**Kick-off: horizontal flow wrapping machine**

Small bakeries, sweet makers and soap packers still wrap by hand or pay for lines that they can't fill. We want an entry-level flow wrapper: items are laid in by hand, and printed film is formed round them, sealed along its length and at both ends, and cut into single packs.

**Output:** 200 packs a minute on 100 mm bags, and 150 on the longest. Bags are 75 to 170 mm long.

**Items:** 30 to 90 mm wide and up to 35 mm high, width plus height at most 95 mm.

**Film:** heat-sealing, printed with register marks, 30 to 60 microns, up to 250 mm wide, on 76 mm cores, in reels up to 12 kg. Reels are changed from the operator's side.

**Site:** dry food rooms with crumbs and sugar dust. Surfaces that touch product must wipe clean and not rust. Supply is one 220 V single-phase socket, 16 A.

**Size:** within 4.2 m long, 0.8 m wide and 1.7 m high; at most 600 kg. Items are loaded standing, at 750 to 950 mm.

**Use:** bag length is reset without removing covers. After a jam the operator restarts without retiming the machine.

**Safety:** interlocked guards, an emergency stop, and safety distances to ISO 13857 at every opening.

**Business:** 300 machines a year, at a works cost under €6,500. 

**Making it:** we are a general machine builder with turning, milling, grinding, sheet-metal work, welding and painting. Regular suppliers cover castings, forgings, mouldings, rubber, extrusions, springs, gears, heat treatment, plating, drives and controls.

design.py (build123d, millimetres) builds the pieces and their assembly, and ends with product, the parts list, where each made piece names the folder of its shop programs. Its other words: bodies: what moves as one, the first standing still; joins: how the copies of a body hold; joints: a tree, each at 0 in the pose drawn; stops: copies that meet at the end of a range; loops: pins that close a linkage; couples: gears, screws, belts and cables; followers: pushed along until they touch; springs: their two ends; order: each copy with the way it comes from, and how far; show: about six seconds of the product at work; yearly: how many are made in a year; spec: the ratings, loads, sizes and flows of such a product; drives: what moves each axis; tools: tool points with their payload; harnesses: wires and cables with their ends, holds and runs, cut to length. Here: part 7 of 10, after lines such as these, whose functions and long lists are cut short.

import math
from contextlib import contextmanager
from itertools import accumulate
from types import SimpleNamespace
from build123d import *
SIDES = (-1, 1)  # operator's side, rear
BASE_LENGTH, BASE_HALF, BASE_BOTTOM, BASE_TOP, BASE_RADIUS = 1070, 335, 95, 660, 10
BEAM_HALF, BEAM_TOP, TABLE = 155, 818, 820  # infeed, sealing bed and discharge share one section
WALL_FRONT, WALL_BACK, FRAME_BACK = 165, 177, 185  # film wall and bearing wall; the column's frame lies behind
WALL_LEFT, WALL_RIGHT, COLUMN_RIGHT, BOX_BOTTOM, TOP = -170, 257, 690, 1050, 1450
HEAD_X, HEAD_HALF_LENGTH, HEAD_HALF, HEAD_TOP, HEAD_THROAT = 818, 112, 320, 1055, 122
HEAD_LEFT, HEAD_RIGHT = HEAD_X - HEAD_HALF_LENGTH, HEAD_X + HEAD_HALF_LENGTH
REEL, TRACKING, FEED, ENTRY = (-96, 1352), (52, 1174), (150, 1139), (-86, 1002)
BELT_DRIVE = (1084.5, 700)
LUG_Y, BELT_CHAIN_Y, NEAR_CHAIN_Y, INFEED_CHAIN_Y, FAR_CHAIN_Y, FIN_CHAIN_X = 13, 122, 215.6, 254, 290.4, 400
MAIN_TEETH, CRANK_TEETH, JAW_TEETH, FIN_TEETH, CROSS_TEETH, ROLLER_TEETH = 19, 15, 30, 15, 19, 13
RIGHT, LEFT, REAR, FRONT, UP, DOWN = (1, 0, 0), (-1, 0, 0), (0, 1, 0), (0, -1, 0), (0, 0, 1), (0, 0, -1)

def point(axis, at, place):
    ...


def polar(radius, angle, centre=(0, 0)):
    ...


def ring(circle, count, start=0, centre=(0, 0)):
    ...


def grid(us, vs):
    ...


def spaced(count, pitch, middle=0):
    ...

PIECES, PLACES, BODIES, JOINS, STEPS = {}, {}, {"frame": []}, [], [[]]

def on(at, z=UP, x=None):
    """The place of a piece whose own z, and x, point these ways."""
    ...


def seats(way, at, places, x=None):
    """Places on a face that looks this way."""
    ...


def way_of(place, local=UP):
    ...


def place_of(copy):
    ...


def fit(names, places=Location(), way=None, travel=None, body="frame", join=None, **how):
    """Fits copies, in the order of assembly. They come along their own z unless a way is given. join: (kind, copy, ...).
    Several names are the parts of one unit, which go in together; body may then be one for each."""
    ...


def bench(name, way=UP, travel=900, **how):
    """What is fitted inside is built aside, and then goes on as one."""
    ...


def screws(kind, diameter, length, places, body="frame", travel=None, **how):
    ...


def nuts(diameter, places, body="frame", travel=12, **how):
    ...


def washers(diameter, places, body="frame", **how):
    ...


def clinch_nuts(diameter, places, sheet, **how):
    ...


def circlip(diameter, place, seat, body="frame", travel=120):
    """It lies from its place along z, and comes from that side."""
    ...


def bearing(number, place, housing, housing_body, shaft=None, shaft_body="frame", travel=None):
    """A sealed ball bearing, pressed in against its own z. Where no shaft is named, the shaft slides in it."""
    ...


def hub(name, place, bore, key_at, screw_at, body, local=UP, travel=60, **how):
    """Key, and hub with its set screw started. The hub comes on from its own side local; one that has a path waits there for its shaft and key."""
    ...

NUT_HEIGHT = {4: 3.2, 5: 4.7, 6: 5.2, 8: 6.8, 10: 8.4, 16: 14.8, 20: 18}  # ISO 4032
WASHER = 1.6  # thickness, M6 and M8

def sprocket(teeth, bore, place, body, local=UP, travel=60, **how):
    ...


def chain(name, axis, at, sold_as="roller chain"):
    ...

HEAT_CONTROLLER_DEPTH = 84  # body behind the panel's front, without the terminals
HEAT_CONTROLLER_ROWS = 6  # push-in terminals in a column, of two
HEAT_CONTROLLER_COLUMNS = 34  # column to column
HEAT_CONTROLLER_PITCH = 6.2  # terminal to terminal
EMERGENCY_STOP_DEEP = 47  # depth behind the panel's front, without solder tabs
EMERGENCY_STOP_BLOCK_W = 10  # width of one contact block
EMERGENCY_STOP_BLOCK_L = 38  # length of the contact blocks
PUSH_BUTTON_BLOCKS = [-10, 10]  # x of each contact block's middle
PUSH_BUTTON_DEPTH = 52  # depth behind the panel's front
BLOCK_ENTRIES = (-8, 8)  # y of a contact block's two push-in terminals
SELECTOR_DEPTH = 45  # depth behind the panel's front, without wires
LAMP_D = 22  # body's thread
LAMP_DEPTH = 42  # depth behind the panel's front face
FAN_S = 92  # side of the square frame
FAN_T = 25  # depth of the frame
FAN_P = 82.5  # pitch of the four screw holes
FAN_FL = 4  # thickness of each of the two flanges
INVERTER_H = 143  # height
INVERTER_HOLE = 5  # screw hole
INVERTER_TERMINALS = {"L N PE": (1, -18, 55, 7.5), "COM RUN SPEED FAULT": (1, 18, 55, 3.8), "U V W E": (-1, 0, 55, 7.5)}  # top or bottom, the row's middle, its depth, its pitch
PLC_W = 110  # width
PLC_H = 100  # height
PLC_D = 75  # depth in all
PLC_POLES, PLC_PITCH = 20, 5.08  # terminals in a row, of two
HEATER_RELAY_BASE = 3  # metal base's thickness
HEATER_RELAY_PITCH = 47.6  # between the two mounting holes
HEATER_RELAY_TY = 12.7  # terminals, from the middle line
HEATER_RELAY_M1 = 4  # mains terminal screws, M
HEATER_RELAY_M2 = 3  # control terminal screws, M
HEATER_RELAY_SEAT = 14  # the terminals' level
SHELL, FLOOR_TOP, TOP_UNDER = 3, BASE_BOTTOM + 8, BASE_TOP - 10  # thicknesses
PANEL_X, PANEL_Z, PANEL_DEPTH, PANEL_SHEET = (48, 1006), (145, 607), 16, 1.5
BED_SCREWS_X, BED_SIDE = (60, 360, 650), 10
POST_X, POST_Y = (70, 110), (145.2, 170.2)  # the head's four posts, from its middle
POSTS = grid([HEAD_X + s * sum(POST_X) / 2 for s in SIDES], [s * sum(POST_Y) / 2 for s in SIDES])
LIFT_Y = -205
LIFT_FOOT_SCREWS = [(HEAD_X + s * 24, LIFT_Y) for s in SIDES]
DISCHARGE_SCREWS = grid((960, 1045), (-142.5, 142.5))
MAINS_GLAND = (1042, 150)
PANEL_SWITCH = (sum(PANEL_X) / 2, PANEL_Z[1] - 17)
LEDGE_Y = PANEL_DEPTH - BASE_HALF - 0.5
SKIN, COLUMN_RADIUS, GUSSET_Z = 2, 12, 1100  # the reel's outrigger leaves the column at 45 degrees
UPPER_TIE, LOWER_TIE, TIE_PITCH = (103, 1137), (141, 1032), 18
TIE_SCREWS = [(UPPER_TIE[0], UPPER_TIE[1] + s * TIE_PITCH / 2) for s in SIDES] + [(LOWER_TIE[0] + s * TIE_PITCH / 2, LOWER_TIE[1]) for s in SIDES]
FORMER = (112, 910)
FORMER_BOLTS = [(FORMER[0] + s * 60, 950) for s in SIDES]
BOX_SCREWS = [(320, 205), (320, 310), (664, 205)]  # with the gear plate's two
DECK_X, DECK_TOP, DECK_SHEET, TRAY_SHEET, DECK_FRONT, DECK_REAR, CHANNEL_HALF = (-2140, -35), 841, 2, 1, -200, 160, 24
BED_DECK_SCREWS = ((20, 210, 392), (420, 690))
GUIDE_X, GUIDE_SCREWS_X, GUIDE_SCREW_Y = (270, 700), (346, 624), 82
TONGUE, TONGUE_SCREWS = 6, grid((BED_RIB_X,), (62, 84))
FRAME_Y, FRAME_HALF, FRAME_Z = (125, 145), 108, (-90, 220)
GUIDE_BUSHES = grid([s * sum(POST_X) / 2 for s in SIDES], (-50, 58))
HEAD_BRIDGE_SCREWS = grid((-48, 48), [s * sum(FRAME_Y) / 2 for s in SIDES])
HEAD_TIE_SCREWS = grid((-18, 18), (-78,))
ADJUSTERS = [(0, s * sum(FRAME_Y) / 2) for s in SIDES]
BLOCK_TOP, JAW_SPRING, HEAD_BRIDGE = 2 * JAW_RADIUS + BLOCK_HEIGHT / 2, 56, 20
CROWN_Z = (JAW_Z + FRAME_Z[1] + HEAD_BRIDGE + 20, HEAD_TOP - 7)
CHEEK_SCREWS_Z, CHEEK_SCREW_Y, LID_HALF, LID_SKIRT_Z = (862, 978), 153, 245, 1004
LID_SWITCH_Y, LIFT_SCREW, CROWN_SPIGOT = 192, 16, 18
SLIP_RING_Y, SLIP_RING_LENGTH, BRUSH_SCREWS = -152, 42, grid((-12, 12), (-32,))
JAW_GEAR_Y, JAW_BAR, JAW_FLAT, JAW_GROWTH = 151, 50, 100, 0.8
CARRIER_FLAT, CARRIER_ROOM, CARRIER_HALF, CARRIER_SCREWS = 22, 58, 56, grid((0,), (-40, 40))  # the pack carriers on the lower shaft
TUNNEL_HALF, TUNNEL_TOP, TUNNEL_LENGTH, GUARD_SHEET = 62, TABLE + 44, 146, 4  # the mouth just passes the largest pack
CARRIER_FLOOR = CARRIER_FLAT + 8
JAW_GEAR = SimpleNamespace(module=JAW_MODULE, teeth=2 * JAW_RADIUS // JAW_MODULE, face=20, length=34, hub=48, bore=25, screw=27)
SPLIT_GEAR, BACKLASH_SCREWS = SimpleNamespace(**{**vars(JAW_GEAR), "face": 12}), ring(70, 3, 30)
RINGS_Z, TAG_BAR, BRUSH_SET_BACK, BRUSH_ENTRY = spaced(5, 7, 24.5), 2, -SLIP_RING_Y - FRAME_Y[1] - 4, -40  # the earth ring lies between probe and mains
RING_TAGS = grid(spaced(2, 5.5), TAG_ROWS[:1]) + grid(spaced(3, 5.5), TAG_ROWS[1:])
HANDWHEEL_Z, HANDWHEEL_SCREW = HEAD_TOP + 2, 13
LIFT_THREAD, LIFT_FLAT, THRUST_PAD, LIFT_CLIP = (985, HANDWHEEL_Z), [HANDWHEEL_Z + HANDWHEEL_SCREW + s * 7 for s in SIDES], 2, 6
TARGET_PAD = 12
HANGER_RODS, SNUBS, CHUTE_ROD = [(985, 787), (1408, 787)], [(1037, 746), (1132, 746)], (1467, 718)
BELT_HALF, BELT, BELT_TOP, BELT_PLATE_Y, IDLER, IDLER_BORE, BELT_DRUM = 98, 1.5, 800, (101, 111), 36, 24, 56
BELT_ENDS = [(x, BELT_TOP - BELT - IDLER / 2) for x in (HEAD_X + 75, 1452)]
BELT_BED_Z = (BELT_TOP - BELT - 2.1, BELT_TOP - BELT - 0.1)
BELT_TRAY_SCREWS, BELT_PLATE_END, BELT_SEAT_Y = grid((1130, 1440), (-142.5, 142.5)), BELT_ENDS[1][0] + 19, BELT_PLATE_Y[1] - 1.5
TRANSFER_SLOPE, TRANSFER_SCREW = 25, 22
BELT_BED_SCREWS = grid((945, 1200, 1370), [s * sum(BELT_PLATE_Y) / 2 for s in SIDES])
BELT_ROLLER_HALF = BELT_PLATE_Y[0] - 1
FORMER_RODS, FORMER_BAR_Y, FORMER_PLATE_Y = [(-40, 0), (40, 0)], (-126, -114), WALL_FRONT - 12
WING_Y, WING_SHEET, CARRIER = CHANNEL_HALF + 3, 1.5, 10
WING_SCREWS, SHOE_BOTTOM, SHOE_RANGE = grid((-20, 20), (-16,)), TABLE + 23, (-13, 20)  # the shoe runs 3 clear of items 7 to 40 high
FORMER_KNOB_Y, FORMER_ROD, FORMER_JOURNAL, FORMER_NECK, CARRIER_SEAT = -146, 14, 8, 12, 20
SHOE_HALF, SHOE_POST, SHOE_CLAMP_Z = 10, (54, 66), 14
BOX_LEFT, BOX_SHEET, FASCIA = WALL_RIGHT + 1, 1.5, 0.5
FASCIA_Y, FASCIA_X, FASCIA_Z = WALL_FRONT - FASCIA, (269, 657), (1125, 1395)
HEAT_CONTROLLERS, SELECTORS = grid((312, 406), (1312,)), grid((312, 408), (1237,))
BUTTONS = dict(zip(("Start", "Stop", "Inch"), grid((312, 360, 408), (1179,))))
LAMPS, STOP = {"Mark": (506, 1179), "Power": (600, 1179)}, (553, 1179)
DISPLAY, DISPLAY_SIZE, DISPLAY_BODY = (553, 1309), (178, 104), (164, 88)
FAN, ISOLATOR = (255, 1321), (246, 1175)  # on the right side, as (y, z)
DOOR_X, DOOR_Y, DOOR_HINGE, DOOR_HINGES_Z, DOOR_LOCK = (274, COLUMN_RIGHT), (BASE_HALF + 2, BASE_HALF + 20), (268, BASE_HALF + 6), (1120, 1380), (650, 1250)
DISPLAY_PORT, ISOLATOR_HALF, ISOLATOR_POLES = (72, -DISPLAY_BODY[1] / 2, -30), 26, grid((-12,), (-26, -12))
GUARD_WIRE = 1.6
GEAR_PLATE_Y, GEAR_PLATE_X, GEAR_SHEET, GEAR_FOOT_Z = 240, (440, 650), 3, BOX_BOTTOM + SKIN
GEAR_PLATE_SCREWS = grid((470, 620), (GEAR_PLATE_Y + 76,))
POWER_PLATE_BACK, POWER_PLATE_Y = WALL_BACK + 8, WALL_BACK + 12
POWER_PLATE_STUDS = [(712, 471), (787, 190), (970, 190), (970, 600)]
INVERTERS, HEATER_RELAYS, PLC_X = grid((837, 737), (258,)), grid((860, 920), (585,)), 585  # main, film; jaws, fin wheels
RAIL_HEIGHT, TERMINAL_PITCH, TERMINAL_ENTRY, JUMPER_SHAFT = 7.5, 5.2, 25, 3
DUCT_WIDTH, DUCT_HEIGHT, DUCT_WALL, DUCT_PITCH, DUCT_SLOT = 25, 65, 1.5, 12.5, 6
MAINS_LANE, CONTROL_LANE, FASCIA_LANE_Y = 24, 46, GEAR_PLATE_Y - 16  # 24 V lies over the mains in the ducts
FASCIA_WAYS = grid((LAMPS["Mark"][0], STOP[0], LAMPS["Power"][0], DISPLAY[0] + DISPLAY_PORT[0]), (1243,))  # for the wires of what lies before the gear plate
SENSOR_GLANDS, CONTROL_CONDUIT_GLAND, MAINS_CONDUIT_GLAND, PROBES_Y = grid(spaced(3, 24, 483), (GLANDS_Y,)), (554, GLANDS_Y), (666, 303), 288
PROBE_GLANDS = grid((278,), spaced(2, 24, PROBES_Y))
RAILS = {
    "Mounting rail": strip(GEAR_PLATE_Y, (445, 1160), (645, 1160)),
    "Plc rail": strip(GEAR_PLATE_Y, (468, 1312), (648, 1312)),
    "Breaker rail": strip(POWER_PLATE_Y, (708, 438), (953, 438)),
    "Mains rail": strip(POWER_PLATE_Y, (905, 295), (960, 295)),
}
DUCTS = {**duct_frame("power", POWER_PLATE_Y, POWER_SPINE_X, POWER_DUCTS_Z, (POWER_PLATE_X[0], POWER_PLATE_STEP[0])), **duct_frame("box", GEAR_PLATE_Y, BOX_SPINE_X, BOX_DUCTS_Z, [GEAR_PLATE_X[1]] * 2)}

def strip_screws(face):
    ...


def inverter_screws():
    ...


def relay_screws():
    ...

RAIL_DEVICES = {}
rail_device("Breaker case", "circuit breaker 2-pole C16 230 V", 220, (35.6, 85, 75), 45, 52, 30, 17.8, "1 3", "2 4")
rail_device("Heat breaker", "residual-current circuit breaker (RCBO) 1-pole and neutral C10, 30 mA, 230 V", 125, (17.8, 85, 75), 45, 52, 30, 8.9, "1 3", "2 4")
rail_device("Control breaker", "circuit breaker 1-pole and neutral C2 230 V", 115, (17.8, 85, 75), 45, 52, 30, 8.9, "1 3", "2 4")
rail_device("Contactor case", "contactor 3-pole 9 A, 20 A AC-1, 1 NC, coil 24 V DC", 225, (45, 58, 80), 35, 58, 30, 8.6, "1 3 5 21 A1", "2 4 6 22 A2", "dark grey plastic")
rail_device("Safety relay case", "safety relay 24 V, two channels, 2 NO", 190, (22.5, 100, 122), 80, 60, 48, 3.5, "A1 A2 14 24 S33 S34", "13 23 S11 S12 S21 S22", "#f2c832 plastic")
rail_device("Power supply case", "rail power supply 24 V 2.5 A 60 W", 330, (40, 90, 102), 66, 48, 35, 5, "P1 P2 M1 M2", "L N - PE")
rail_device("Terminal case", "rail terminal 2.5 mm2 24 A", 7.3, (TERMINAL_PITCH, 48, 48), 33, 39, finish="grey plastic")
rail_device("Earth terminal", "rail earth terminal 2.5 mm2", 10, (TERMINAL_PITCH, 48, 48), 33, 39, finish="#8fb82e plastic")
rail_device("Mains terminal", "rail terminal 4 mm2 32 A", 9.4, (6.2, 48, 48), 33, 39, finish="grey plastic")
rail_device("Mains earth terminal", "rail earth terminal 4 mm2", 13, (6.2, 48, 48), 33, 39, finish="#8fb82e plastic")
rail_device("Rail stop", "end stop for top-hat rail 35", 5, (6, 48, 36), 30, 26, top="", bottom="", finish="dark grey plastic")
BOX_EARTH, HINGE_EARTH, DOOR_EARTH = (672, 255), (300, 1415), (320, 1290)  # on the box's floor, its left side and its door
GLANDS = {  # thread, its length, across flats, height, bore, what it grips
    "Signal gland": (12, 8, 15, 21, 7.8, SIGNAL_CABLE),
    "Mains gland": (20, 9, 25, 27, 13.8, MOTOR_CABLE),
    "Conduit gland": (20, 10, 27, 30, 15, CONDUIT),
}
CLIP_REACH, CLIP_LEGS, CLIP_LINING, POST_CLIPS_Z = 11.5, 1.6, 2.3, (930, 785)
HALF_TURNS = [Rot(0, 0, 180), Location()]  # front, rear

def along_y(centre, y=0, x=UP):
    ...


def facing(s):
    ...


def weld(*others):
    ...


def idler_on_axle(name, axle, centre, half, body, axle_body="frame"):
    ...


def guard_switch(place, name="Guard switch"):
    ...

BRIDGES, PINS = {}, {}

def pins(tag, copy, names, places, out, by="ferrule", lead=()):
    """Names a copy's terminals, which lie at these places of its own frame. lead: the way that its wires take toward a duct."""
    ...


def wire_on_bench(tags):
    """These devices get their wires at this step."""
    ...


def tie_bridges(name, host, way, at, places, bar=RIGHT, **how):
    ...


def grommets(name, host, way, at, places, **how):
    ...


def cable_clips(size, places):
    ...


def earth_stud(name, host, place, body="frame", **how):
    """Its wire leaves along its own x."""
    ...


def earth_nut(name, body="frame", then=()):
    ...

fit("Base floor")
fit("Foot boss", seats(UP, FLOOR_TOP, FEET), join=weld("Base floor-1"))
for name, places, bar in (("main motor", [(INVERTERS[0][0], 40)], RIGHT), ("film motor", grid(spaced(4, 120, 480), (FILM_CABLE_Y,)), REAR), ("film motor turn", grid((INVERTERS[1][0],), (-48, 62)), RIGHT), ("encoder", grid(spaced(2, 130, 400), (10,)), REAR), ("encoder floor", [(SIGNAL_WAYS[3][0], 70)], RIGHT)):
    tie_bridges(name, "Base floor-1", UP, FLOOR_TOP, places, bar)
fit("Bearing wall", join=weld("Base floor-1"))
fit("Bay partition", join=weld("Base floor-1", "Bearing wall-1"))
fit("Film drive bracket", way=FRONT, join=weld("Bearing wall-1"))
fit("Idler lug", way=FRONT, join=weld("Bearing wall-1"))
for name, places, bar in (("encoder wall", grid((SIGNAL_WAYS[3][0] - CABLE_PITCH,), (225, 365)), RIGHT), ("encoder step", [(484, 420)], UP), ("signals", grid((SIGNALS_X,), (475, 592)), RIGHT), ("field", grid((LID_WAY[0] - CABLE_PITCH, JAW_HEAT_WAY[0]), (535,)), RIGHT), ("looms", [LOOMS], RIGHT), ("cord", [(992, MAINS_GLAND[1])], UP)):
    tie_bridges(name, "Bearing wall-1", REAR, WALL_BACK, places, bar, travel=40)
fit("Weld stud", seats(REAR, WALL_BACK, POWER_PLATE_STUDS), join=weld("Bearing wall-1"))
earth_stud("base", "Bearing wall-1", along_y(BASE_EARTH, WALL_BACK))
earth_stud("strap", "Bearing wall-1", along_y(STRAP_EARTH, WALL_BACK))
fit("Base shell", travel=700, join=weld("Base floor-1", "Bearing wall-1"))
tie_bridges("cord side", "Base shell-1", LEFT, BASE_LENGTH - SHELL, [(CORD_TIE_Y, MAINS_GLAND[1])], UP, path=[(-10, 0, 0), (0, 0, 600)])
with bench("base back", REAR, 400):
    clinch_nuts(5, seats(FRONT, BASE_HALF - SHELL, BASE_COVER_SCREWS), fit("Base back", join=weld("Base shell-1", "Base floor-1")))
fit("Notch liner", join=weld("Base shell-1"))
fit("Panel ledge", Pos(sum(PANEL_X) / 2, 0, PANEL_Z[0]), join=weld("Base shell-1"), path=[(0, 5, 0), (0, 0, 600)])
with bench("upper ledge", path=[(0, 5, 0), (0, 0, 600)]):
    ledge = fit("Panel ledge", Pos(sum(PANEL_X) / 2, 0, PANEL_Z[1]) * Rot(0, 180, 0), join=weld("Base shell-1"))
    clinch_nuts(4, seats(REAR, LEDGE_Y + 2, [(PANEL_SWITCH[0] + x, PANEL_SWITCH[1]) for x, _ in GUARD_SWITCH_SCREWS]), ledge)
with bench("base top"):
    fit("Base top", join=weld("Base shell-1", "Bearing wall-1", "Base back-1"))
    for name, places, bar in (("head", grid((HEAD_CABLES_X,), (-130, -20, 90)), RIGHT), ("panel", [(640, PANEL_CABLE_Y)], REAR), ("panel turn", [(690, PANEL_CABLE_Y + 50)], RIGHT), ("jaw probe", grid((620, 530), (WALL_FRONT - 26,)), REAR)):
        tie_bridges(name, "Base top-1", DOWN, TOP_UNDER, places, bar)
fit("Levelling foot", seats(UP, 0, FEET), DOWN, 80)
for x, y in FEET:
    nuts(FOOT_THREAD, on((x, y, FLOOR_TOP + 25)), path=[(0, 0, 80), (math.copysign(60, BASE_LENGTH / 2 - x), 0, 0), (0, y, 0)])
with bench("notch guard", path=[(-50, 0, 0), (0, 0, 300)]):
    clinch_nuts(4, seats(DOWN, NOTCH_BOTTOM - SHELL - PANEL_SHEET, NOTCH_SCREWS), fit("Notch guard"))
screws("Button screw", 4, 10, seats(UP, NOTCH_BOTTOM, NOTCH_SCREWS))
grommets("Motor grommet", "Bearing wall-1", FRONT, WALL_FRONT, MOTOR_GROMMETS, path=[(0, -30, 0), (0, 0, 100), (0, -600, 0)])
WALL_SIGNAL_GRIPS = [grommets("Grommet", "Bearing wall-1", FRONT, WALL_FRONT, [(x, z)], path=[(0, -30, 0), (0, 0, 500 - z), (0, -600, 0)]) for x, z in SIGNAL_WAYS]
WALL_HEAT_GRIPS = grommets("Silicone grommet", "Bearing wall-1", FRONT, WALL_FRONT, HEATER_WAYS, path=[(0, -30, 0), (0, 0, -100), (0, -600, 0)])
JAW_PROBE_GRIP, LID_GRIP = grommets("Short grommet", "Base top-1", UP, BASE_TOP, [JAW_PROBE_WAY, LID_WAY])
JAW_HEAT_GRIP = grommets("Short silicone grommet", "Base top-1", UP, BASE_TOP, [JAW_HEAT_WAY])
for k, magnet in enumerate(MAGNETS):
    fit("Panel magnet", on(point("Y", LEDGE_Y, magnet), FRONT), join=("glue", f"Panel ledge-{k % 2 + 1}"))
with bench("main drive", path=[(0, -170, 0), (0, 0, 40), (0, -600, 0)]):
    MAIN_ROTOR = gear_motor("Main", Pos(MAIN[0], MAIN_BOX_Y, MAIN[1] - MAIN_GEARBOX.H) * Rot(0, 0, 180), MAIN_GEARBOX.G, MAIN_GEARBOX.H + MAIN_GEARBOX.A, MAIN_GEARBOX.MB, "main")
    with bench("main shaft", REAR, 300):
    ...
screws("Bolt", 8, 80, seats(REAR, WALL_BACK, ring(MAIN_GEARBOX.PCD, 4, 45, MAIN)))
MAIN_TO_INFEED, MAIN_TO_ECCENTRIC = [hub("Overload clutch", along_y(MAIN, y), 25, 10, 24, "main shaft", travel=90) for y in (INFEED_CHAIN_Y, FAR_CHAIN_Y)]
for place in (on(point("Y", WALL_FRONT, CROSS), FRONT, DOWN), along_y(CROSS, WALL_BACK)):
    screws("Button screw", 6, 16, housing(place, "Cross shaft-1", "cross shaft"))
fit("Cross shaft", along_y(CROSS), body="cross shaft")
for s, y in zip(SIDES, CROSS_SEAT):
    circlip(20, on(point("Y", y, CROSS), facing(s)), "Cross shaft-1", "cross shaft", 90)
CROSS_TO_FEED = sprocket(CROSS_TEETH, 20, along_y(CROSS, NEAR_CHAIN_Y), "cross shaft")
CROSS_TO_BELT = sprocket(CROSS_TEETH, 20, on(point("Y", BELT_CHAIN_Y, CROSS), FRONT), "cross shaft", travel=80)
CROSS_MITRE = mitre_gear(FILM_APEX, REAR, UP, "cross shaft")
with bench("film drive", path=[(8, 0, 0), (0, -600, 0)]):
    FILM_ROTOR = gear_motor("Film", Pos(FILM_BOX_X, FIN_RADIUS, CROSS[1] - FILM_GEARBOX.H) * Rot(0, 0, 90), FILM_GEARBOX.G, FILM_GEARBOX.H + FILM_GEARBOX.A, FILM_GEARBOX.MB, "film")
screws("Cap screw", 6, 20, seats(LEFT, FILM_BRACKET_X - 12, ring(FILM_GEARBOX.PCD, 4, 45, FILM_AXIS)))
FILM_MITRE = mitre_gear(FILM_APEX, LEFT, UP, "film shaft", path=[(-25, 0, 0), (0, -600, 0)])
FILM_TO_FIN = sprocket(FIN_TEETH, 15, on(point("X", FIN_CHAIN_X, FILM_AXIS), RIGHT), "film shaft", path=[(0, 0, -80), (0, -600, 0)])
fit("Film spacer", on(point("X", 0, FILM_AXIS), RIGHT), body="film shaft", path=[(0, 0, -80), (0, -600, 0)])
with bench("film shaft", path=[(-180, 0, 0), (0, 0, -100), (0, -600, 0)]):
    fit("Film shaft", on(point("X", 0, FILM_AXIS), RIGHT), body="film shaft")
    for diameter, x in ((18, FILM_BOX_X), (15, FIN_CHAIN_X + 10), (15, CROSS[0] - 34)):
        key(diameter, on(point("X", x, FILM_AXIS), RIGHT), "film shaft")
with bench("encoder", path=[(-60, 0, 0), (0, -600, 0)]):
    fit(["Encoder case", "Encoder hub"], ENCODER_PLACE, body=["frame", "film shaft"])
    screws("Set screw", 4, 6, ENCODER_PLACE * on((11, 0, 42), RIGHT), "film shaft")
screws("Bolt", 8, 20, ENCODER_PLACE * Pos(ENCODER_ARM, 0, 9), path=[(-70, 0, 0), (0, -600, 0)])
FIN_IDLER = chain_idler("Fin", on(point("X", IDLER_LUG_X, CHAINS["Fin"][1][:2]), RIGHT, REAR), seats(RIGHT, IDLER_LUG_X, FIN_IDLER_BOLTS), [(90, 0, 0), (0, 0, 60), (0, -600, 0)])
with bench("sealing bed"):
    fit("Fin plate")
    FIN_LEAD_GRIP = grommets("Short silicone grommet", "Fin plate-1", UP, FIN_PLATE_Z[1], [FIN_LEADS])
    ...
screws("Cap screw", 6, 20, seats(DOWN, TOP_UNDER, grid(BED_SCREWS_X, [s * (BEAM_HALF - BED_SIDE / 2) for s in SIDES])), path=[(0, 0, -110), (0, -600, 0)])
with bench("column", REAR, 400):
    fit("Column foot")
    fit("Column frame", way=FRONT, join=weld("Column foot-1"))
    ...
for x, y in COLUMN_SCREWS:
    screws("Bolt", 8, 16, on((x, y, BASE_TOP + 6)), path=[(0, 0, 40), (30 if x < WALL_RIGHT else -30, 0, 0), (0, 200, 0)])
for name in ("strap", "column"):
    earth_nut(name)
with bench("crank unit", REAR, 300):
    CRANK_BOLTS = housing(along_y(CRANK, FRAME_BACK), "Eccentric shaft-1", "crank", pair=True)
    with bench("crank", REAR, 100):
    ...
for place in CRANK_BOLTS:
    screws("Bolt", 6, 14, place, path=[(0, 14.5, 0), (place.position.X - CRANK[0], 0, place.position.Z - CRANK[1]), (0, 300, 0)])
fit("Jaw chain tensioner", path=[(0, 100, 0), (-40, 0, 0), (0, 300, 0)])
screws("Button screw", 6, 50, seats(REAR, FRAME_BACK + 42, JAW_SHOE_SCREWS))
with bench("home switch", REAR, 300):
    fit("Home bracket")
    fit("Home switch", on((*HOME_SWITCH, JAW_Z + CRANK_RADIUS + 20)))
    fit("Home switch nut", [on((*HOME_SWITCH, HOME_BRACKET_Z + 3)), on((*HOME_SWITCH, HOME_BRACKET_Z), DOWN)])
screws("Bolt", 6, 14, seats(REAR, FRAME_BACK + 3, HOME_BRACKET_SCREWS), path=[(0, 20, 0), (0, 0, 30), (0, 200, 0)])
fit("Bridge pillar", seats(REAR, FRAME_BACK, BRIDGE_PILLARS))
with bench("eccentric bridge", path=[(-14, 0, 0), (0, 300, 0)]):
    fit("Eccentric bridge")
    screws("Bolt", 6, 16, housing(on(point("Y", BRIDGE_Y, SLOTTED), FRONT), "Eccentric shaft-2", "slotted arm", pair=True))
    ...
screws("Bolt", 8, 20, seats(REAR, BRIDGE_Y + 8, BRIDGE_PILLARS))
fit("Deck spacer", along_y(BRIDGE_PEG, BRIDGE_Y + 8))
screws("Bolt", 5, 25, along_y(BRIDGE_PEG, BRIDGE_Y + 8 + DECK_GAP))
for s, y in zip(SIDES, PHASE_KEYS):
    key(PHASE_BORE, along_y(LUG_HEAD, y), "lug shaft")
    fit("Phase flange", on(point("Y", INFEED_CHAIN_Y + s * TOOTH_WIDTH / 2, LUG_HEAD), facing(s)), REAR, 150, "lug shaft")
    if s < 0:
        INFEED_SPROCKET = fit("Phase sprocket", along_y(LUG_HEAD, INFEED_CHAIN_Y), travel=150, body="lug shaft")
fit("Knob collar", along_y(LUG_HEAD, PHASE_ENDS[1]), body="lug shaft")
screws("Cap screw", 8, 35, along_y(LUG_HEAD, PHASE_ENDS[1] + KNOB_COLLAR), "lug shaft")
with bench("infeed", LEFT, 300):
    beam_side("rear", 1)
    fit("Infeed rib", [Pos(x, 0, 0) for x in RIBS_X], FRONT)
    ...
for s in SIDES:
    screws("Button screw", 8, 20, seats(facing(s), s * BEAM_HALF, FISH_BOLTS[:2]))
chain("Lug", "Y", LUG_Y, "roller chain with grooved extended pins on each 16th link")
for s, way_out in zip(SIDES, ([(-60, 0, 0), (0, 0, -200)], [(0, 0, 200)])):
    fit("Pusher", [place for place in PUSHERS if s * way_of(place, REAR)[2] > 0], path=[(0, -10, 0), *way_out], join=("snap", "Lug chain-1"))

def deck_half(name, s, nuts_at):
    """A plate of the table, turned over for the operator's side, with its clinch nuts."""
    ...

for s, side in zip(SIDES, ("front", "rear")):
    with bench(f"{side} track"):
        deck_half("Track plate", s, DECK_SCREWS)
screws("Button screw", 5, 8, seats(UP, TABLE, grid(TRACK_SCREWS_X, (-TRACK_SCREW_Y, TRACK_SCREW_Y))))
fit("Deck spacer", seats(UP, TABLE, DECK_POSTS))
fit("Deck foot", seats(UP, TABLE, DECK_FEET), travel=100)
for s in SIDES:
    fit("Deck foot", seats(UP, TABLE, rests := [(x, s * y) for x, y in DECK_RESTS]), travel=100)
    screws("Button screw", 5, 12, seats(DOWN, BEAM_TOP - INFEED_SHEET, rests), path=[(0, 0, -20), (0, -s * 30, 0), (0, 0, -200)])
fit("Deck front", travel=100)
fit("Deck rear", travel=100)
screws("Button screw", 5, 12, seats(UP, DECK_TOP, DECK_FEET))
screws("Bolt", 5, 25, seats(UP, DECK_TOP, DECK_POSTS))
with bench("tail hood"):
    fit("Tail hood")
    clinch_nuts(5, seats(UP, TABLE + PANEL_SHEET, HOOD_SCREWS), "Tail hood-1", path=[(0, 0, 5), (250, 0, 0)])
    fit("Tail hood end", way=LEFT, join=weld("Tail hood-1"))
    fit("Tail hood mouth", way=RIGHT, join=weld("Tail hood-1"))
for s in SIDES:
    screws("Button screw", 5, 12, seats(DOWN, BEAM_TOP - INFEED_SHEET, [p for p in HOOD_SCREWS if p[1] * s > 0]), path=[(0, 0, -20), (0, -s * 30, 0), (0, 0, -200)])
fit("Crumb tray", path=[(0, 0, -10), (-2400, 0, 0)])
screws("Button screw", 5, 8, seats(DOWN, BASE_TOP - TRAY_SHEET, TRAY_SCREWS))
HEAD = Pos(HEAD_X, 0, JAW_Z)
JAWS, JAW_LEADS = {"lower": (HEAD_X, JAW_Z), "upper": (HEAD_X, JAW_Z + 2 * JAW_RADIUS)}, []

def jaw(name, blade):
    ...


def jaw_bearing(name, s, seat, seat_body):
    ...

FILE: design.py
with bench("jaw head"):
    jaw("lower", "Anvil")
    for place in (along_y(JAWS["lower"], 0, side) for side in (UP, DOWN)):
        fit("Pack carrier", place, way_of(place, RIGHT), body="lower jaw")
        screws("Cap screw", 5, 16, [place * seat for seat in seats(RIGHT, CARRIER_FLOOR, CARRIER_SCREWS)], "lower jaw")
    fit("Head tie", HEAD, DOWN, body="head")
    for s, turn in zip(SIDES, HALF_TURNS):
        frame = fit("Head frame", HEAD * turn, facing(s), body="head")
        screws("Cap screw", 8, 35, [HEAD * p for p in seats(facing(s), s * FRAME_Y[1], HEAD_TIE_SCREWS)], "head")
        jaw_bearing("lower", s, frame, "head")
    with bench("upper jaw"):
        jaw("upper", "Knife")
        for s, turn in zip(SIDES, HALF_TURNS):
            slider = fit("Jaw block", Pos(point("Y", 0, JAWS["upper"])) * turn, facing(s), body="jaw blocks")
            jaw_bearing("upper", s, slider, "jaw blocks")
    fit("Brush packing", on(point("Y", -FRAME_Y[1], JAWS["lower"]), FRONT, RIGHT), body="head")
    for name, gear in (("lower", "Jaw gear"), ("upper", "Split gear")):
        hub(gear, place := along_y(JAWS[name], JAW_GEAR_Y), JAW_GEAR.bore, JAW_GEAR.length / 2, JAW_GEAR.screw, f"{name} jaw", travel=120)
    fit("Backlash gear", place, travel=60, body="upper jaw")
    screws("Bolt", 6, 16, [place * Pos(x, y, JAW_GEAR.face) for x, y in BACKLASH_SCREWS], "upper jaw")
    for name, carrier, x in (("lower", "head", RIGHT), ("upper", "jaw blocks", LEFT)):
        place = on(point("Y", SLIP_RING_Y, JAWS[name]), FRONT)
        pins(f"{name}_ring", fit("Slip ring", place, body=f"{name} jaw"), "K1 K2 L J N", [(u, v, SLIP_RING_LENGTH - TAG_BAR) for u, v in RING_TAGS], DOWN, "solder")
        screws("Set screw", 5, 6, place * on((0, 18.5, 4), REAR), f"{name} jaw")
        place = on(point("Y", -FRAME_Y[1] - 4, JAWS[name]), FRONT, x)
        brushes = fit("Brush block", place, body=carrier)
        for s, side in zip(SIDES, ("left", "right")):
            pins(f"{name}_{side}", brushes, "K1 K2 PE N L", [(18 * s * x[0], BRUSH_ENTRY, z + BRUSH_SET_BACK) for z in RINGS_Z], (s * x[0], 0, 0))
        screws("Cap screw", 4, 20, [place * Pos(u, v, 8) for u, v in BRUSH_SCREWS], carrier)
    fit("Jaw spring", [HEAD * Pos(x, y, BLOCK_TOP) for x, y in ADJUSTERS], body="head")
    with bench("head bridge"):
        fit("Head bridge", HEAD, body="head")
        fit("Pressure screw", [HEAD * Pos(x, y, BLOCK_TOP) for x, y in ADJUSTERS], DOWN, body="head")
        nuts(16, [HEAD * Pos(x, y, FRAME_Z[1] + HEAD_BRIDGE) for x, y in ADJUSTERS], "head", 90)
    screws("Cap screw", 8, 35, [HEAD * Pos(x, y, FRAME_Z[1] + HEAD_BRIDGE) for x, y in HEAD_BRIDGE_SCREWS], "head")
    with bench("lift screw", DOWN, 200):
        fit("Lift screw", Pos(HEAD_X, LIFT_Y, 0), body="handwheel")
        circlip(LIFT_SCREW, on((HEAD_X, LIFT_Y, BASE_TOP + LIFT_CLIP), DOWN), "Lift screw-1", "handwheel")
        fit("Lift foot", Pos(HEAD_X, LIFT_Y, BASE_TOP), travel=500)
        fit("Thrust pad", Pos(HEAD_X, LIFT_Y, BASE_TOP), DOWN)
    for s, turn in zip(SIDES, HALF_TURNS):
        fit("Head post", [Pos(x, y, BASE_TOP) * turn for x, y in POSTS if y * s > 0], facing(s))
        bushes = [HEAD * p for p in seats(facing(-s), s * POST_Y[0], GUIDE_BUSHES)]
        fit("Guide bush", bushes, travel=30)
        screws("Bolt", 10, 40, [p * Pos(0, 0, 23.3) for p in bushes])
    with bench("head crown"):
        fit("Crown boss", Pos(HEAD_X, 0, 0), join=weld(fit("Head crown")))
        LID_GUARD = guard_switch(on((HEAD_X, LID_SWITCH_Y, CROWN_Z[0]), DOWN))
    screws("Button screw", 8, 20, seats(UP, CROWN_Z[1], POSTS))
screws("Bolt", 10, 40, seats(DOWN, TOP_UNDER, POSTS), path=[(0, 0, -42), (0, -25, 0), (0, 0, -70), (0, -600, 0)])
screws("Cap screw", 6, 20, seats(UP, BASE_TOP + 10, LIFT_FOOT_SCREWS))
LID_CLIPS = cable_clips(5, seats(REAR, POST_Y[1], grid((POSTS[0][0],), POST_CLIPS_Z), LEFT))
JAW_SPROCKET = sprocket(JAW_TEETH, 25, along_y(JAWS["lower"], NEAR_CHAIN_Y), "lower jaw")
chain("Jaw", "Y", NEAR_CHAIN_Y)

# Electrics
TERMINAL_STRIPS = {  # from the left, with | for an end stop; the names that begin with E are earth terminals
    "X1": "| E4 E3 E2 E1 N L |",
    "X2": "| P1 M1 MARK P2 M2 A B E0 P3 M3 HOME P4 M4 READY FAULT S1 S2 S3 S4 RUN1 SPEED1 RUN2 SPEED2 JAW1 JAW2 FIN1 FIN2 | L1 N1 E1 L2 N2 E2 |",
    "X3": "| FL FN E1 A1 A2 A3 A4 B1 B2 B3 B4 E2 JN JL |",
}


def clip_on(rail, x, *devices):
    """Devices (piece, tag of its top side, of its bottom side, a terminal's name) side by side from x."""
    for name, *tags, label in devices:
        size = RAIL_DEVICES[name]
        copy = fit(name, on((x + size.width / 2, RAILS[rail].face, RAILS[rail].start[1]), REAR, LEFT), travel=150, join=("snap", f"{rail}-1"))
        for s, tag, names in zip((1, -1), tags, (size.top, size.bottom)):
            pins(tag, copy, label or names, [(u, s * size.height / 2, size.entry) for u in size.poles], (0, s, 0))
        x += size.width


END_STOP = ("Rail stop", None)


def device(name, tag):
    return name, tag, tag, None


def terminals(tag, field, plain="Terminal case", earth="Earth terminal"):
    """The side toward the machine looks the way field, and its tag ends in f."""
    sides = (tag + "f", tag)[:: field[2]]
    return [END_STOP if label == "|" else (earth if label[0] == "E" else plain, *sides, label) for label in TERMINAL_STRIPS[tag].split()]


def jumpers(name, *firsts):
    for s, first in zip(SIDES, firsts):
        fit(name, place_of(PINS[first].on) * Pos(0, s * JUMPER_SHAFT, RAIL_DEVICES["Terminal case"].depth), travel=150, join=("press", PINS[first].on))


def rails_and_ducts(face):
    for parts, floor in ((RAILS, 1), (DUCTS, DUCT_WALL)):
        on_plate = {name: part for name, part in parts.items() if part.face == face}
        for name, part in on_plate.items():
            fit(name, part.place, travel=100)
        screws("Button screw", 4, 10, seats(REAR, face + floor, [place for part in on_plate.values() for place in part.screws]))


def glands(name, places, wall, path=None, nut_path=None):
    fitted = [fit(name, place, travel=60, **({"path": path} if path else {})) for place in places]
    fit(f"Gland nut M{GLANDS[name][0]}", [place * on((0, 0, -wall), DOWN) for place in places], travel=400, **({"path": nut_path} if nut_path else {}))
    return fitted


def on_fascia(place):
    return on(point("Y", FASCIA_Y, place), FRONT, RIGHT)


def through_gear_plate(x, y):
    return [(x, y, FASCIA_WAYS[0][1]), (x, GEAR_PLATE_Y + 12, FASCIA_WAYS[0][1])]


PANEL_GUARD = guard_switch(on(point("Y", LEDGE_Y, PANEL_SWITCH), FRONT, RIGHT))
CORD_GLAND, = glands("Mains gland", seats(REAR, BASE_HALF, [MAINS_GLAND]), SHELL, nut_path=[(0, -12, 0), (0, 0, 50), (-100, 0, 0), (0, 100, 0)])
nuts(6, seats(REAR, POWER_PLATE_BACK - NUT_HEIGHT[6], POWER_PLATE_STUDS), travel=200)
with bench("power plate", path=[(0, 20, 0), (0, 0, -20), (0, 300, 0)]):
    clinch_nuts(4, seats(FRONT, POWER_PLATE_BACK, inverter_screws() + relay_screws() + strip_screws(POWER_PLATE_Y)), fit("Power plate"))
    for k, place in enumerate(seats(REAR, POWER_PLATE_Y, INVERTERS, LEFT), 1):
        _, case = fit(["Inverter sink", "Inverter housing"], place)
        for names, (s, x, z, pitch) in INVERTER_TERMINALS.items():
            pins(f"U{k}", case, names, [(u, s * (INVERTER_H - 5 * INVERTER_HOLE) / 2, z) for u in spaced(len(names.split()), pitch, x)], (0, s, 0))
    screws("Button screw", 4, 10, seats(REAR, POWER_PLATE_Y + 3, inverter_screws()))
    for k, (x, z) in enumerate(HEATER_RELAYS, 1):
        screw_plates = fit(["Heater relay base", "Heater relay body", "Heater relay terminals"], along_y((x, z), POWER_PLATE_Y))[2]
        for name, (s, t) in zip("1234", grid(SIDES, SIDES)):
            lead = [(x + t * HEATER_RELAY_TY, POWER_PLATE_Y + height, z + 52 * s) for height in (HEATER_RELAY_SEAT + 3, CONTROL_LANE)[: 1 + (s > 0)]]
            pins(f"V{k}", screw_plates, name, [(s * (HEATER_RELAY_PITCH / 2 + 0.5), t * HEATER_RELAY_TY, HEATER_RELAY_SEAT + 1)], (s, 0, 0), f"fork M{HEATER_RELAY_M2 if s > 0 else HEATER_RELAY_M1}", lead)
    screws("Button screw", 4, 10, seats(REAR, POWER_PLATE_Y + HEATER_RELAY_BASE, relay_screws()))
    rails_and_ducts(POWER_PLATE_Y)
    clip_on("Breaker rail", 710, *terminals("X3", UP))
    clip_on("Breaker rail", 801, END_STOP, *map(device, ("Breaker case", "Heat breaker", "Control breaker", "Contactor case", "Safety relay case"), ("Q1", "Q2", "Q3", "K1", "K2")), END_STOP)
    clip_on("Mains rail", 908, *terminals("X1", DOWN, "Mains terminal", "Mains earth terminal"))
    jumpers("Terminal jumper", "X3.A2", "X3.A4")
    wire_on_bench("V1 V2 X1 X3 Q1 Q2 Q3 K1 K2")
nuts(6, seats(REAR, POWER_PLATE_Y, POWER_PLATE_STUDS), travel=200)

FAN_PLACE, ISOLATOR_PLACE = on(point("X", COLUMN_RIGHT - BOX_SHEET, FAN), LEFT, FRONT), on(point("X", COLUMN_RIGHT, ISOLATOR), RIGHT)
FAN_SCREWS = ring(FAN_P * math.sqrt(2), 4, 45, FAN)
with bench("control box"):
    fit("Box floor", Pos(0, 0, BOX_BOTTOM))
    earth_stud("box", "Box floor-1", on((*BOX_EARTH, GEAR_FOOT_Z), UP, LEFT))
    fit("Control box", join=weld("Box floor-1"))
    earth_stud("hinge", "Control box-1", on((BOX_LEFT + BOX_SHEET, *HINGE_EARTH), RIGHT, DOWN), path=[(10, 0, 0), (0, 100, 0)])
    tie_bridges("box", "Control box-1", RIGHT, BOX_LEFT + BOX_SHEET, grid((PROBES_Y,), (1120, 1190, 1255)), REAR, path=[(10, 0, 0), (0, 100, 0)])
    fit("Box back", way=REAR, join=weld("Control box-1"))
    fit("Box roof", Pos(0, 0, TOP - SKIN), join=weld("Control box-1"))
    fit("Hinge pin", [Pos(*DOOR_HINGE, z) for z in DOOR_HINGES_Z], REAR, join=weld("Box back-1"))
    fit("Fascia", way=FRONT, join=("glue", "Control box-1"))
    fit("Door seal", way=REAR, join=("glue", "Box back-1"))
    PROBE_GRIPS = glands("Signal gland", seats(DOWN, BOX_BOTTOM, PROBE_GLANDS), SKIN, nut_path=[(0, 0, 25), (30, 0, 0), (0, 150, 0)])
    MAINS_GRIP, = glands("Conduit gland", seats(DOWN, BOX_BOTTOM, [MAINS_CONDUIT_GLAND], REAR), SKIN, nut_path=[(0, 0, 25), (-30, 0, 0), (0, 150, 0)])
    for k, place in enumerate(map(on_fascia, HEAT_CONTROLLERS), 1):
        case, _ = fit(["Heat controller case", "Heat controller window"], place)
        fit("Heat controller clamp", place, REAR, 90)
        for s, names in zip(SIDES, ("K1 K2", "L N - - OUT1 OUT2")):
            pins(f"A{k}", case, names, [(s * HEAT_CONTROLLER_COLUMNS / 2, y, -HEAT_CONTROLLER_DEPTH) for y in spaced(HEAT_CONTROLLER_ROWS, HEAT_CONTROLLER_PITCH)], DOWN)
    fit(["Display case", "Display glass", "Display keys"], on_fascia(DISPLAY))
    fit("Display clamp", on_fascia(DISPLAY), REAR, 50)
    for name, place in zip(("fin", "jaw"), map(on_fascia, SELECTORS)):
        fit(["Selector head", "Selector handle"], place, body=["frame", f"{name} heat selector"])
        fit("Fixing ring", place, REAR, 30)
        pins(name.title(), fit("Selector contacts", place, REAR, 30), "3 4", [(0, y, -SELECTOR_DEPTH) for y in BLOCK_ENTRIES], DOWN)
    for name, centre in BUTTONS.items():
        fit(["Push button barrel", f"{name} button"], on_fascia(centre), body=["frame", f"{name.lower()} button"])
        fit("Fixing ring", on_fascia(centre), REAR, 30)
        pins(name, fit("Push button blocks", on_fascia(centre), REAR, 30), "3 4 1 2", [(x, y, -PUSH_BUTTON_DEPTH) for x, y in grid(PUSH_BUTTON_BLOCKS, BLOCK_ENTRIES)], DOWN)
    for name, (x, z) in LAMPS.items():
        clamps = fit(["Lamp body", f"{name} lamp lens", "Lamp terminals"], on_fascia((x, z)))[2]
        fit("Fixing ring", on_fascia((x, z)), REAR, 50)
        pins(name, clamps, "1 2", [(s * (LAMP_D / 4 + 0.5), 0, 5 - LAMP_DEPTH) for s in SIDES], DOWN, lead=[(x, FASCIA_LANE_Y, z), *through_gear_plate(x, FASCIA_LANE_Y)])
    fit(["Emergency stop body", "Emergency stop head"], on_fascia(STOP), body=["frame", "emergency stop"])
    fit("Fixing ring", on_fascia(STOP), REAR, 30)
    contacts, (x, z), y = fit("Emergency stop contacts", on_fascia(STOP), REAR, 30), STOP, FASCIA_Y + EMERGENCY_STOP_DEEP - 8
    for s, names, lead in ((1, "11 21", through_gear_plate(x - 2, y)), (-1, "12 22", [(x, y, z - 36), (x + 2, FASCIA_LANE_Y, z - 36), *through_gear_plate(x + 2, FASCIA_LANE_Y)])):
        pins("S0", contacts, names, [(u, s * EMERGENCY_STOP_BLOCK_L / 2, 8 - EMERGENCY_STOP_DEEP) for u in spaced(2, EMERGENCY_STOP_BLOCK_W)], (0, s, 0), lead=lead)
    fit(["Isolator plate", "Isolator knob"], ISOLATOR_PLACE, body=["frame", "isolator"])
    contacts = fit("Isolator contacts", ISOLATOR_PLACE, LEFT, 30)
    for s, names in zip(SIDES, ("2 4", "1 3")):
        pins("Q0", contacts, names, [(s * ISOLATOR_HALF, *pole) for pole in ISOLATOR_POLES], (s, 0, 0))
    fit(["Fan frame", "Fan rotor"], FAN_PLACE, travel=40, body=["frame", "fan"])
    pins("Fan", "Fan frame-1", "L N PE", [(x, -FAN_S / 2, FAN_FL / 2 + 1) for x in spaced(3, 2.5)], FRONT, "lead", [(x, FAN[0], FAN[1] - 68) for x in (COLUMN_RIGHT - 5, GEAR_PLATE_X[1] - 8)])
    fit("Fan guard", on(point("X", COLUMN_RIGHT, FAN), RIGHT))
    fit("Fan guard", FAN_PLACE * Pos(0, 0, FAN_T), travel=40)
    screws("Button screw", 4, 35, seats(RIGHT, COLUMN_RIGHT + GUARD_WIRE, FAN_SCREWS))
    nuts(4, seats(LEFT, COLUMN_RIGHT - BOX_SHEET - FAN_T - GUARD_WIRE, FAN_SCREWS))
    wire_on_bench("Fin Jaw Start Stop Inch Mark Power S0 box")
    earth_nut("box", then=[(-40, 0, 0), (0, 200, 0)])
for x, y in BOX_SCREWS:
    screws("Bolt", 6, 14, on((x, y, GEAR_FOOT_Z)), path=[(0, 0, 35), (10 if x < GEAR_PLATE_X[0] else -10, 0, 0), (0, 200, 0)])

with bench("gear plate", path=[(0, 0, 14), (0, 200, 0)]):
    clinch_nuts(4, seats(FRONT, GEAR_PLATE_Y - GEAR_SHEET, strip_screws(GEAR_PLATE_Y)), fit("Gear plate"))
    grommets("Open grommet", "Gear plate-1", REAR, GEAR_PLATE_Y, FASCIA_WAYS)
    rails_and_ducts(GEAR_PLATE_Y)
    clip_on("Mounting rail", 449, *terminals("X2", DOWN))
    jumpers("Supply jumper", "X2.P1", "X2.M1")
    jumpers("Terminal jumper", "X2.L1", "X2.N1")
    clip_on("Plc rail", 470, END_STOP, device("Power supply case", "G1"), END_STOP)
    plc = fit("Plc housing", on((PLC_X, GEAR_PLATE_Y + RAIL_HEIGHT, RAILS["Plc rail"].start[1]), REAR, LEFT), join=("snap", "Plc rail-1"))
    clip_on("Plc rail", PLC_X + PLC_W / 2, END_STOP)
    for s, names in zip(SIDES, ("SS I0 I1 I2 I3 I4 I5 I6 I7 I8 I9 I10 I11 I12 I13 - V G A B", "L M COM Q0 Q1 Q2 Q3 Q4 Q5 Q6 Q7 Q8 Q9")):
        pins("PLC", plc, names, [(x, s * PLC_H / 2, PLC_D / 2) for x in spaced(PLC_POLES, -PLC_PITCH)], (0, s, 0))
    wire_on_bench("X2 G1 PLC")
screws("Bolt", 6, 14, seats(UP, GEAR_FOOT_Z + GEAR_SHEET, GEAR_PLATE_SCREWS), path=[(0, 0, 30), (0, 100, 0)])
GLAND_PATHS = [(0, 0, -50), (0, 150, 0)], [(0, 0, 25), (0, 150, 0)]
MARK_GRIP, ENCODER_GRIP, HOME_GRIP = glands("Signal gland", seats(DOWN, GEAR_FOOT_Z, SENSOR_GLANDS, REAR), GEAR_SHEET, *GLAND_PATHS)
CONTROL_GRIP, = glands("Conduit gland", seats(DOWN, GEAR_FOOT_Z, [CONTROL_CONDUIT_GLAND]), GEAR_SHEET, *GLAND_PATHS)
LAST_GLAND = f"Gland nut M20-{len(PLACES['Gland nut M20'])}"
earth_nut("base")
for duct in DUCTS:
    fit(f"Duct cover {DUCTS[duct].length}", DUCTS[duct].place * Pos(0, 0, DUCT_HEIGHT), travel=150, join=("snap", f"{duct}-1"))

# Decks of the sealing bed
for s, side in ((1, "rear"), (-1, "front")):
    with bench(f"{side} sealing deck", path=[(-80, 0, 0), (0, 0, 60), (0, -500, 0)]):
        deck_half("Sealing deck", s, [(GUIDE_SCREWS_X[1], GUIDE_SCREW_Y)])
        if s > 0:
            fit("Folding lip", way=DOWN, join=weld("Sealing deck-1"))
for s, side in zip(SIDES, ("front", "rear")):
    with bench(f"{side} folding deck", UP, 100):
        deck_half("Folding deck", s, [(GUIDE_SCREWS_X[0], GUIDE_SCREW_Y)])
screws("Button screw", 4, 10, seats(UP, TABLE, grid(sum(BED_DECK_SCREWS, ()), [s * (BEAM_HALF - BED_SIDE / 2) for s in SIDES])))
fit("Former tongue", [Pos(0, 0, TABLE - TONGUE / 2) * Rot(90 - 90 * s, 0, 0) for s in SIDES], UP, 100)
screws("Button screw", 5, 12, seats(UP, TABLE, [(x, s * y) for x, y in TONGUE_SCREWS for s in SIDES]))
fit("Pack guide", [Pos(sum(GUIDE_X) / 2, 0, TABLE) * turn for turn in HALF_TURNS], travel=100)
GUIDE_SCREWS = seats(UP, TABLE + TRAY_SHEET, grid(GUIDE_SCREWS_X, [s * GUIDE_SCREW_Y for s in SIDES]))
screws("Button screw", 5, 8, GUIDE_SCREWS.pop(1))
fit("Thumb screw", GUIDE_SCREWS, travel=20)

# Hoods of the end sealer
for s, turn in zip(SIDES, HALF_TURNS):
    with bench(f"{'rear' if s > 0 else 'front'} hood", facing(s), 300):
        wrap = fit("Hood wrap", Pos(HEAD_X, 0, 0) * turn)
        for t in SIDES:
            fit("Hood chain cheek" if (s, t) == (1, -1) else "Hood cheek", Pos(HEAD_X + t * (HEAD_HALF_LENGTH - SKIN / 2), 0, 0) * turn, (t, 0, 0), join=weld(wrap))
CHEEK_SCREWS = grid((-CHEEK_SCREW_Y, CHEEK_SCREW_Y), CHEEK_SCREWS_Z)
screws("Button screw", 5, 12, seats(RIGHT, HEAD_RIGHT, CHEEK_SCREWS))
with bench("inlet guard", UP, 400):
    fit("Inlet tunnel", way=LEFT, join=("glue", fit("Inlet guard")))
screws("Button screw", 5, 12, seats(LEFT, HEAD_LEFT - GUARD_SHEET, CHEEK_SCREWS))
with bench("head lid", path=[(0, 0, 60), (25, 0, 0), (0, 0, 400)]):
    fit("Head lid", Pos(HEAD_X, 0, 0))
    fit("Target pad", place := on((HEAD_X, LID_SWITCH_Y + 25, HEAD_TOP - SKIN), DOWN), join=weld("Head lid-1"))
    guard_switch(place * Pos(0, 0, TARGET_PAD), "Guard switch target")
fit("Lid clamp", Pos(HEAD_X, 0, HEAD_TOP))
fit(["Handwheel hub", "Handwheel"], Pos(HEAD_X, LIFT_Y, HANDWHEEL_Z), body="handwheel")
screws("Set screw", 6, 10, on((HEAD_X + 15, LIFT_Y, HANDWHEEL_Z + HANDWHEEL_SCREW), RIGHT), "handwheel")

# Discharge
BELT_IDLERS = dict(zip(("nose roller", "end roller", "first snub", "second snub"), BELT_ENDS + SNUBS))
with bench("discharge", RIGHT, 700):
    fit("Belt plate front")
    for (body, centre), axle in zip(BELT_IDLERS.items(), ("Belt axle", "Tension axle", "Discharge rod", "Discharge rod")):
        with bench(body, REAR, 400):
            idler_on_axle("Belt idler", fit(axle, along_y(centre, 0, RIGHT)), centre, BELT_ROLLER_HALF, body)
            fit("Shim ring", [on(point("Y", s * BELT_ROLLER_HALF, centre), facing(s)) for s in SIDES])
    with bench("belt drum", REAR, 400):
        fit("Belt drum", along_y(BELT_DRIVE), body="belt drum")
        for s, side in zip(SIDES, ("front", "rear")):
            bearing(6002, on(point("Y", s * (BELT_SEAT_Y - 9), BELT_DRIVE), facing(s)), f"Belt plate {side}-1", "frame", "Belt drum-1", "belt drum", 60)
    fit("Discharge rod", [along_y(centre) for centre in HANGER_RODS])
    fit("Belt plate rear", way=REAR)
    fit("Belt bed")
    screws("Button screw", 4, 10, seats(UP, BELT_BED_Z[1], BELT_BED_SCREWS))
    fit("Discharge belt", in_place="threaded")  # the belt is threaded round its rollers in place, between the plates
    fit("Transfer plate", Pos(point("Y", 0, BELT_ENDS[0])) * Rot(0, TRANSFER_SLOPE, 0), UP)
    for s in SIDES:
        screws("Cap screw", 6, 20, seats(facing(s), y := s * (BELT_PLATE_Y[1] + PANEL_SHEET), BELT_ENDS[:1]))
        screws("Button screw", 4, 10, seats(facing(s), y, [polar(TRANSFER_SCREW, -TRANSFER_SLOPE, BELT_ENDS[0])]))
        screws("Bolt", 5, 25, on((BELT_PLATE_END, s * sum(BELT_PLATE_Y) / 2, BELT_ENDS[1][1]), RIGHT))
        fit("Discharge spacer", seats(facing(s), s * BELT_PLATE_Y[1], HANGER_RODS + SNUBS))
    BELT_SPROCKET = sprocket(ROLLER_TEETH, 15, along_y(BELT_DRIVE, BELT_CHAIN_Y), "belt drum")
    for s, side in ((1, "rear"), (-1, "front")):
        with bench(f"{side} discharge side", facing(s), 400):
            clinch_nuts(5, seats(UP, BASE_TOP + SKIN, [p for p in DISCHARGE_SCREWS if p[1] * s > 0]), fit(f"Discharge side {side}"), path=[(0, 0, 5), (0, -s * 100, 0)])
        if s > 0:
            with bench("chute", FRONT, 400):
                fit("Chute", join=weld(fit("Discharge rod", along_y(CHUTE_ROD))))
            with bench("belt tray", FRONT, 400):
                clinch_nuts(4, seats(UP, BASE_TOP + SKIN + PANEL_SHEET, BELT_TRAY_SCREWS), fit("Belt tray"))
    screws("Button screw", 4, 10, seats(DOWN, BASE_TOP, BELT_TRAY_SCREWS))
    for s in SIDES:
        screws("Bolt", 8, 16, seats(facing(s), s * BEAM_HALF, HANGER_RODS + SNUBS))
        screws("Button screw", 8, 20, seats(facing(s), s * BEAM_HALF, [CHUTE_ROD]))
screws("Cap screw", 5, 16, seats(DOWN, TOP_UNDER, DISCHARGE_SCREWS), path=[(0, 0, -150), (-100, 0, 0), (0, -600, 0)])

# Former
FORMER_PLACE = Pos(point("Y", 0, FORMER))
FORMER_ROD_AXES = [(FORMER[0] + x, FORMER[1] + z) for x, z in FORMER_RODS]
with bench("former", path=[(0, 0, 40), (0, -500, 0)]):
    fit("Former screw", along_y(FORMER), body="former screw")
    fit("Shoe holder", FORMER_PLACE, FRONT)
    fit("Former shoe", FORMER_PLACE, DOWN, body="shoe")
    SHOE_KNOB = fit("Sensor knob", FORMER_PLACE * on((SHOE_POST[1], 0, SHOE_CLAMP_Z), RIGHT))
    for s, side in zip(SIDES, ("front", "rear")):
        with bench(f"{side} wing", facing(s), 200):
            carrier = fit(f"Carrier {side}", on(point("Y", s * (WING_Y + WING_SHEET), FORMER), facing(s)), body=f"{side} wing")
            fit("Carrier bush", seats(facing(s), s * (WING_Y + WING_SHEET), FORMER_ROD_AXES), body=f"{side} wing", join=("press", carrier))
            fit(f"Wing {side}", FORMER_PLACE, facing(-s), body=f"{side} wing")
            screws("Button screw", 4, 10, [FORMER_PLACE * p for p in seats(facing(-s), s * WING_Y, WING_SCREWS)], f"{side} wing")
    fit("Former rod", seats(REAR, (FORMER_PLATE_Y + FORMER_BAR_Y[1]) / 2, FORMER_ROD_AXES))
    fit("Former plate", FORMER_PLACE, REAR)
    screws("Cap screw", 6, 20, seats(REAR, WALL_FRONT - 6.5, FORMER_ROD_AXES))
    fit("Former bar", FORMER_PLACE, FRONT)
    screws("Cap screw", 6, 20, seats(FRONT, FORMER_BAR_Y[0] + 6, FORMER_ROD_AXES))
    screws("Set screw", 5, 6, Pos(point("Y", 0, FORMER_ROD_AXES[0])) * Pos(0, 0, FORMER_ROD / 2 + 6))
    fit(["Former knob", "Former knob ring"], on(point("Y", FORMER_KNOB_Y, FORMER), FRONT), body="former screw")
    screws("Set screw", 5, 6, on((FORMER[0], FORMER_KNOB_Y - 8, FORMER[1] + 9)), "former screw")
washers(8, seats(FRONT, FORMER_PLATE_Y, FORMER_BOLTS))
screws("Bolt", 8, 25, seats(FRONT, FORMER_PLATE_Y - WASHER, FORMER_BOLTS))

# Film feed
fit("Feed tie", [along_y(UPPER_TIE), along_y(LOWER_TIE, 0, RIGHT)], FRONT)
screws("Cap screw", 6, 25, seats(REAR, WALL_BACK, TIE_SCREWS))
bearing(6002, on(point("Y", WALL_FRONT + 9, FEED), FRONT), "Film wall-1", "frame", "Feed roller-1", "feed roller")
fit("Feed roller", along_y(FEED), FRONT, body="feed roller")
FEED_SPROCKET = sprocket(ROLLER_TEETH, 15, along_y(FEED, NEAR_CHAIN_Y), "feed roller")
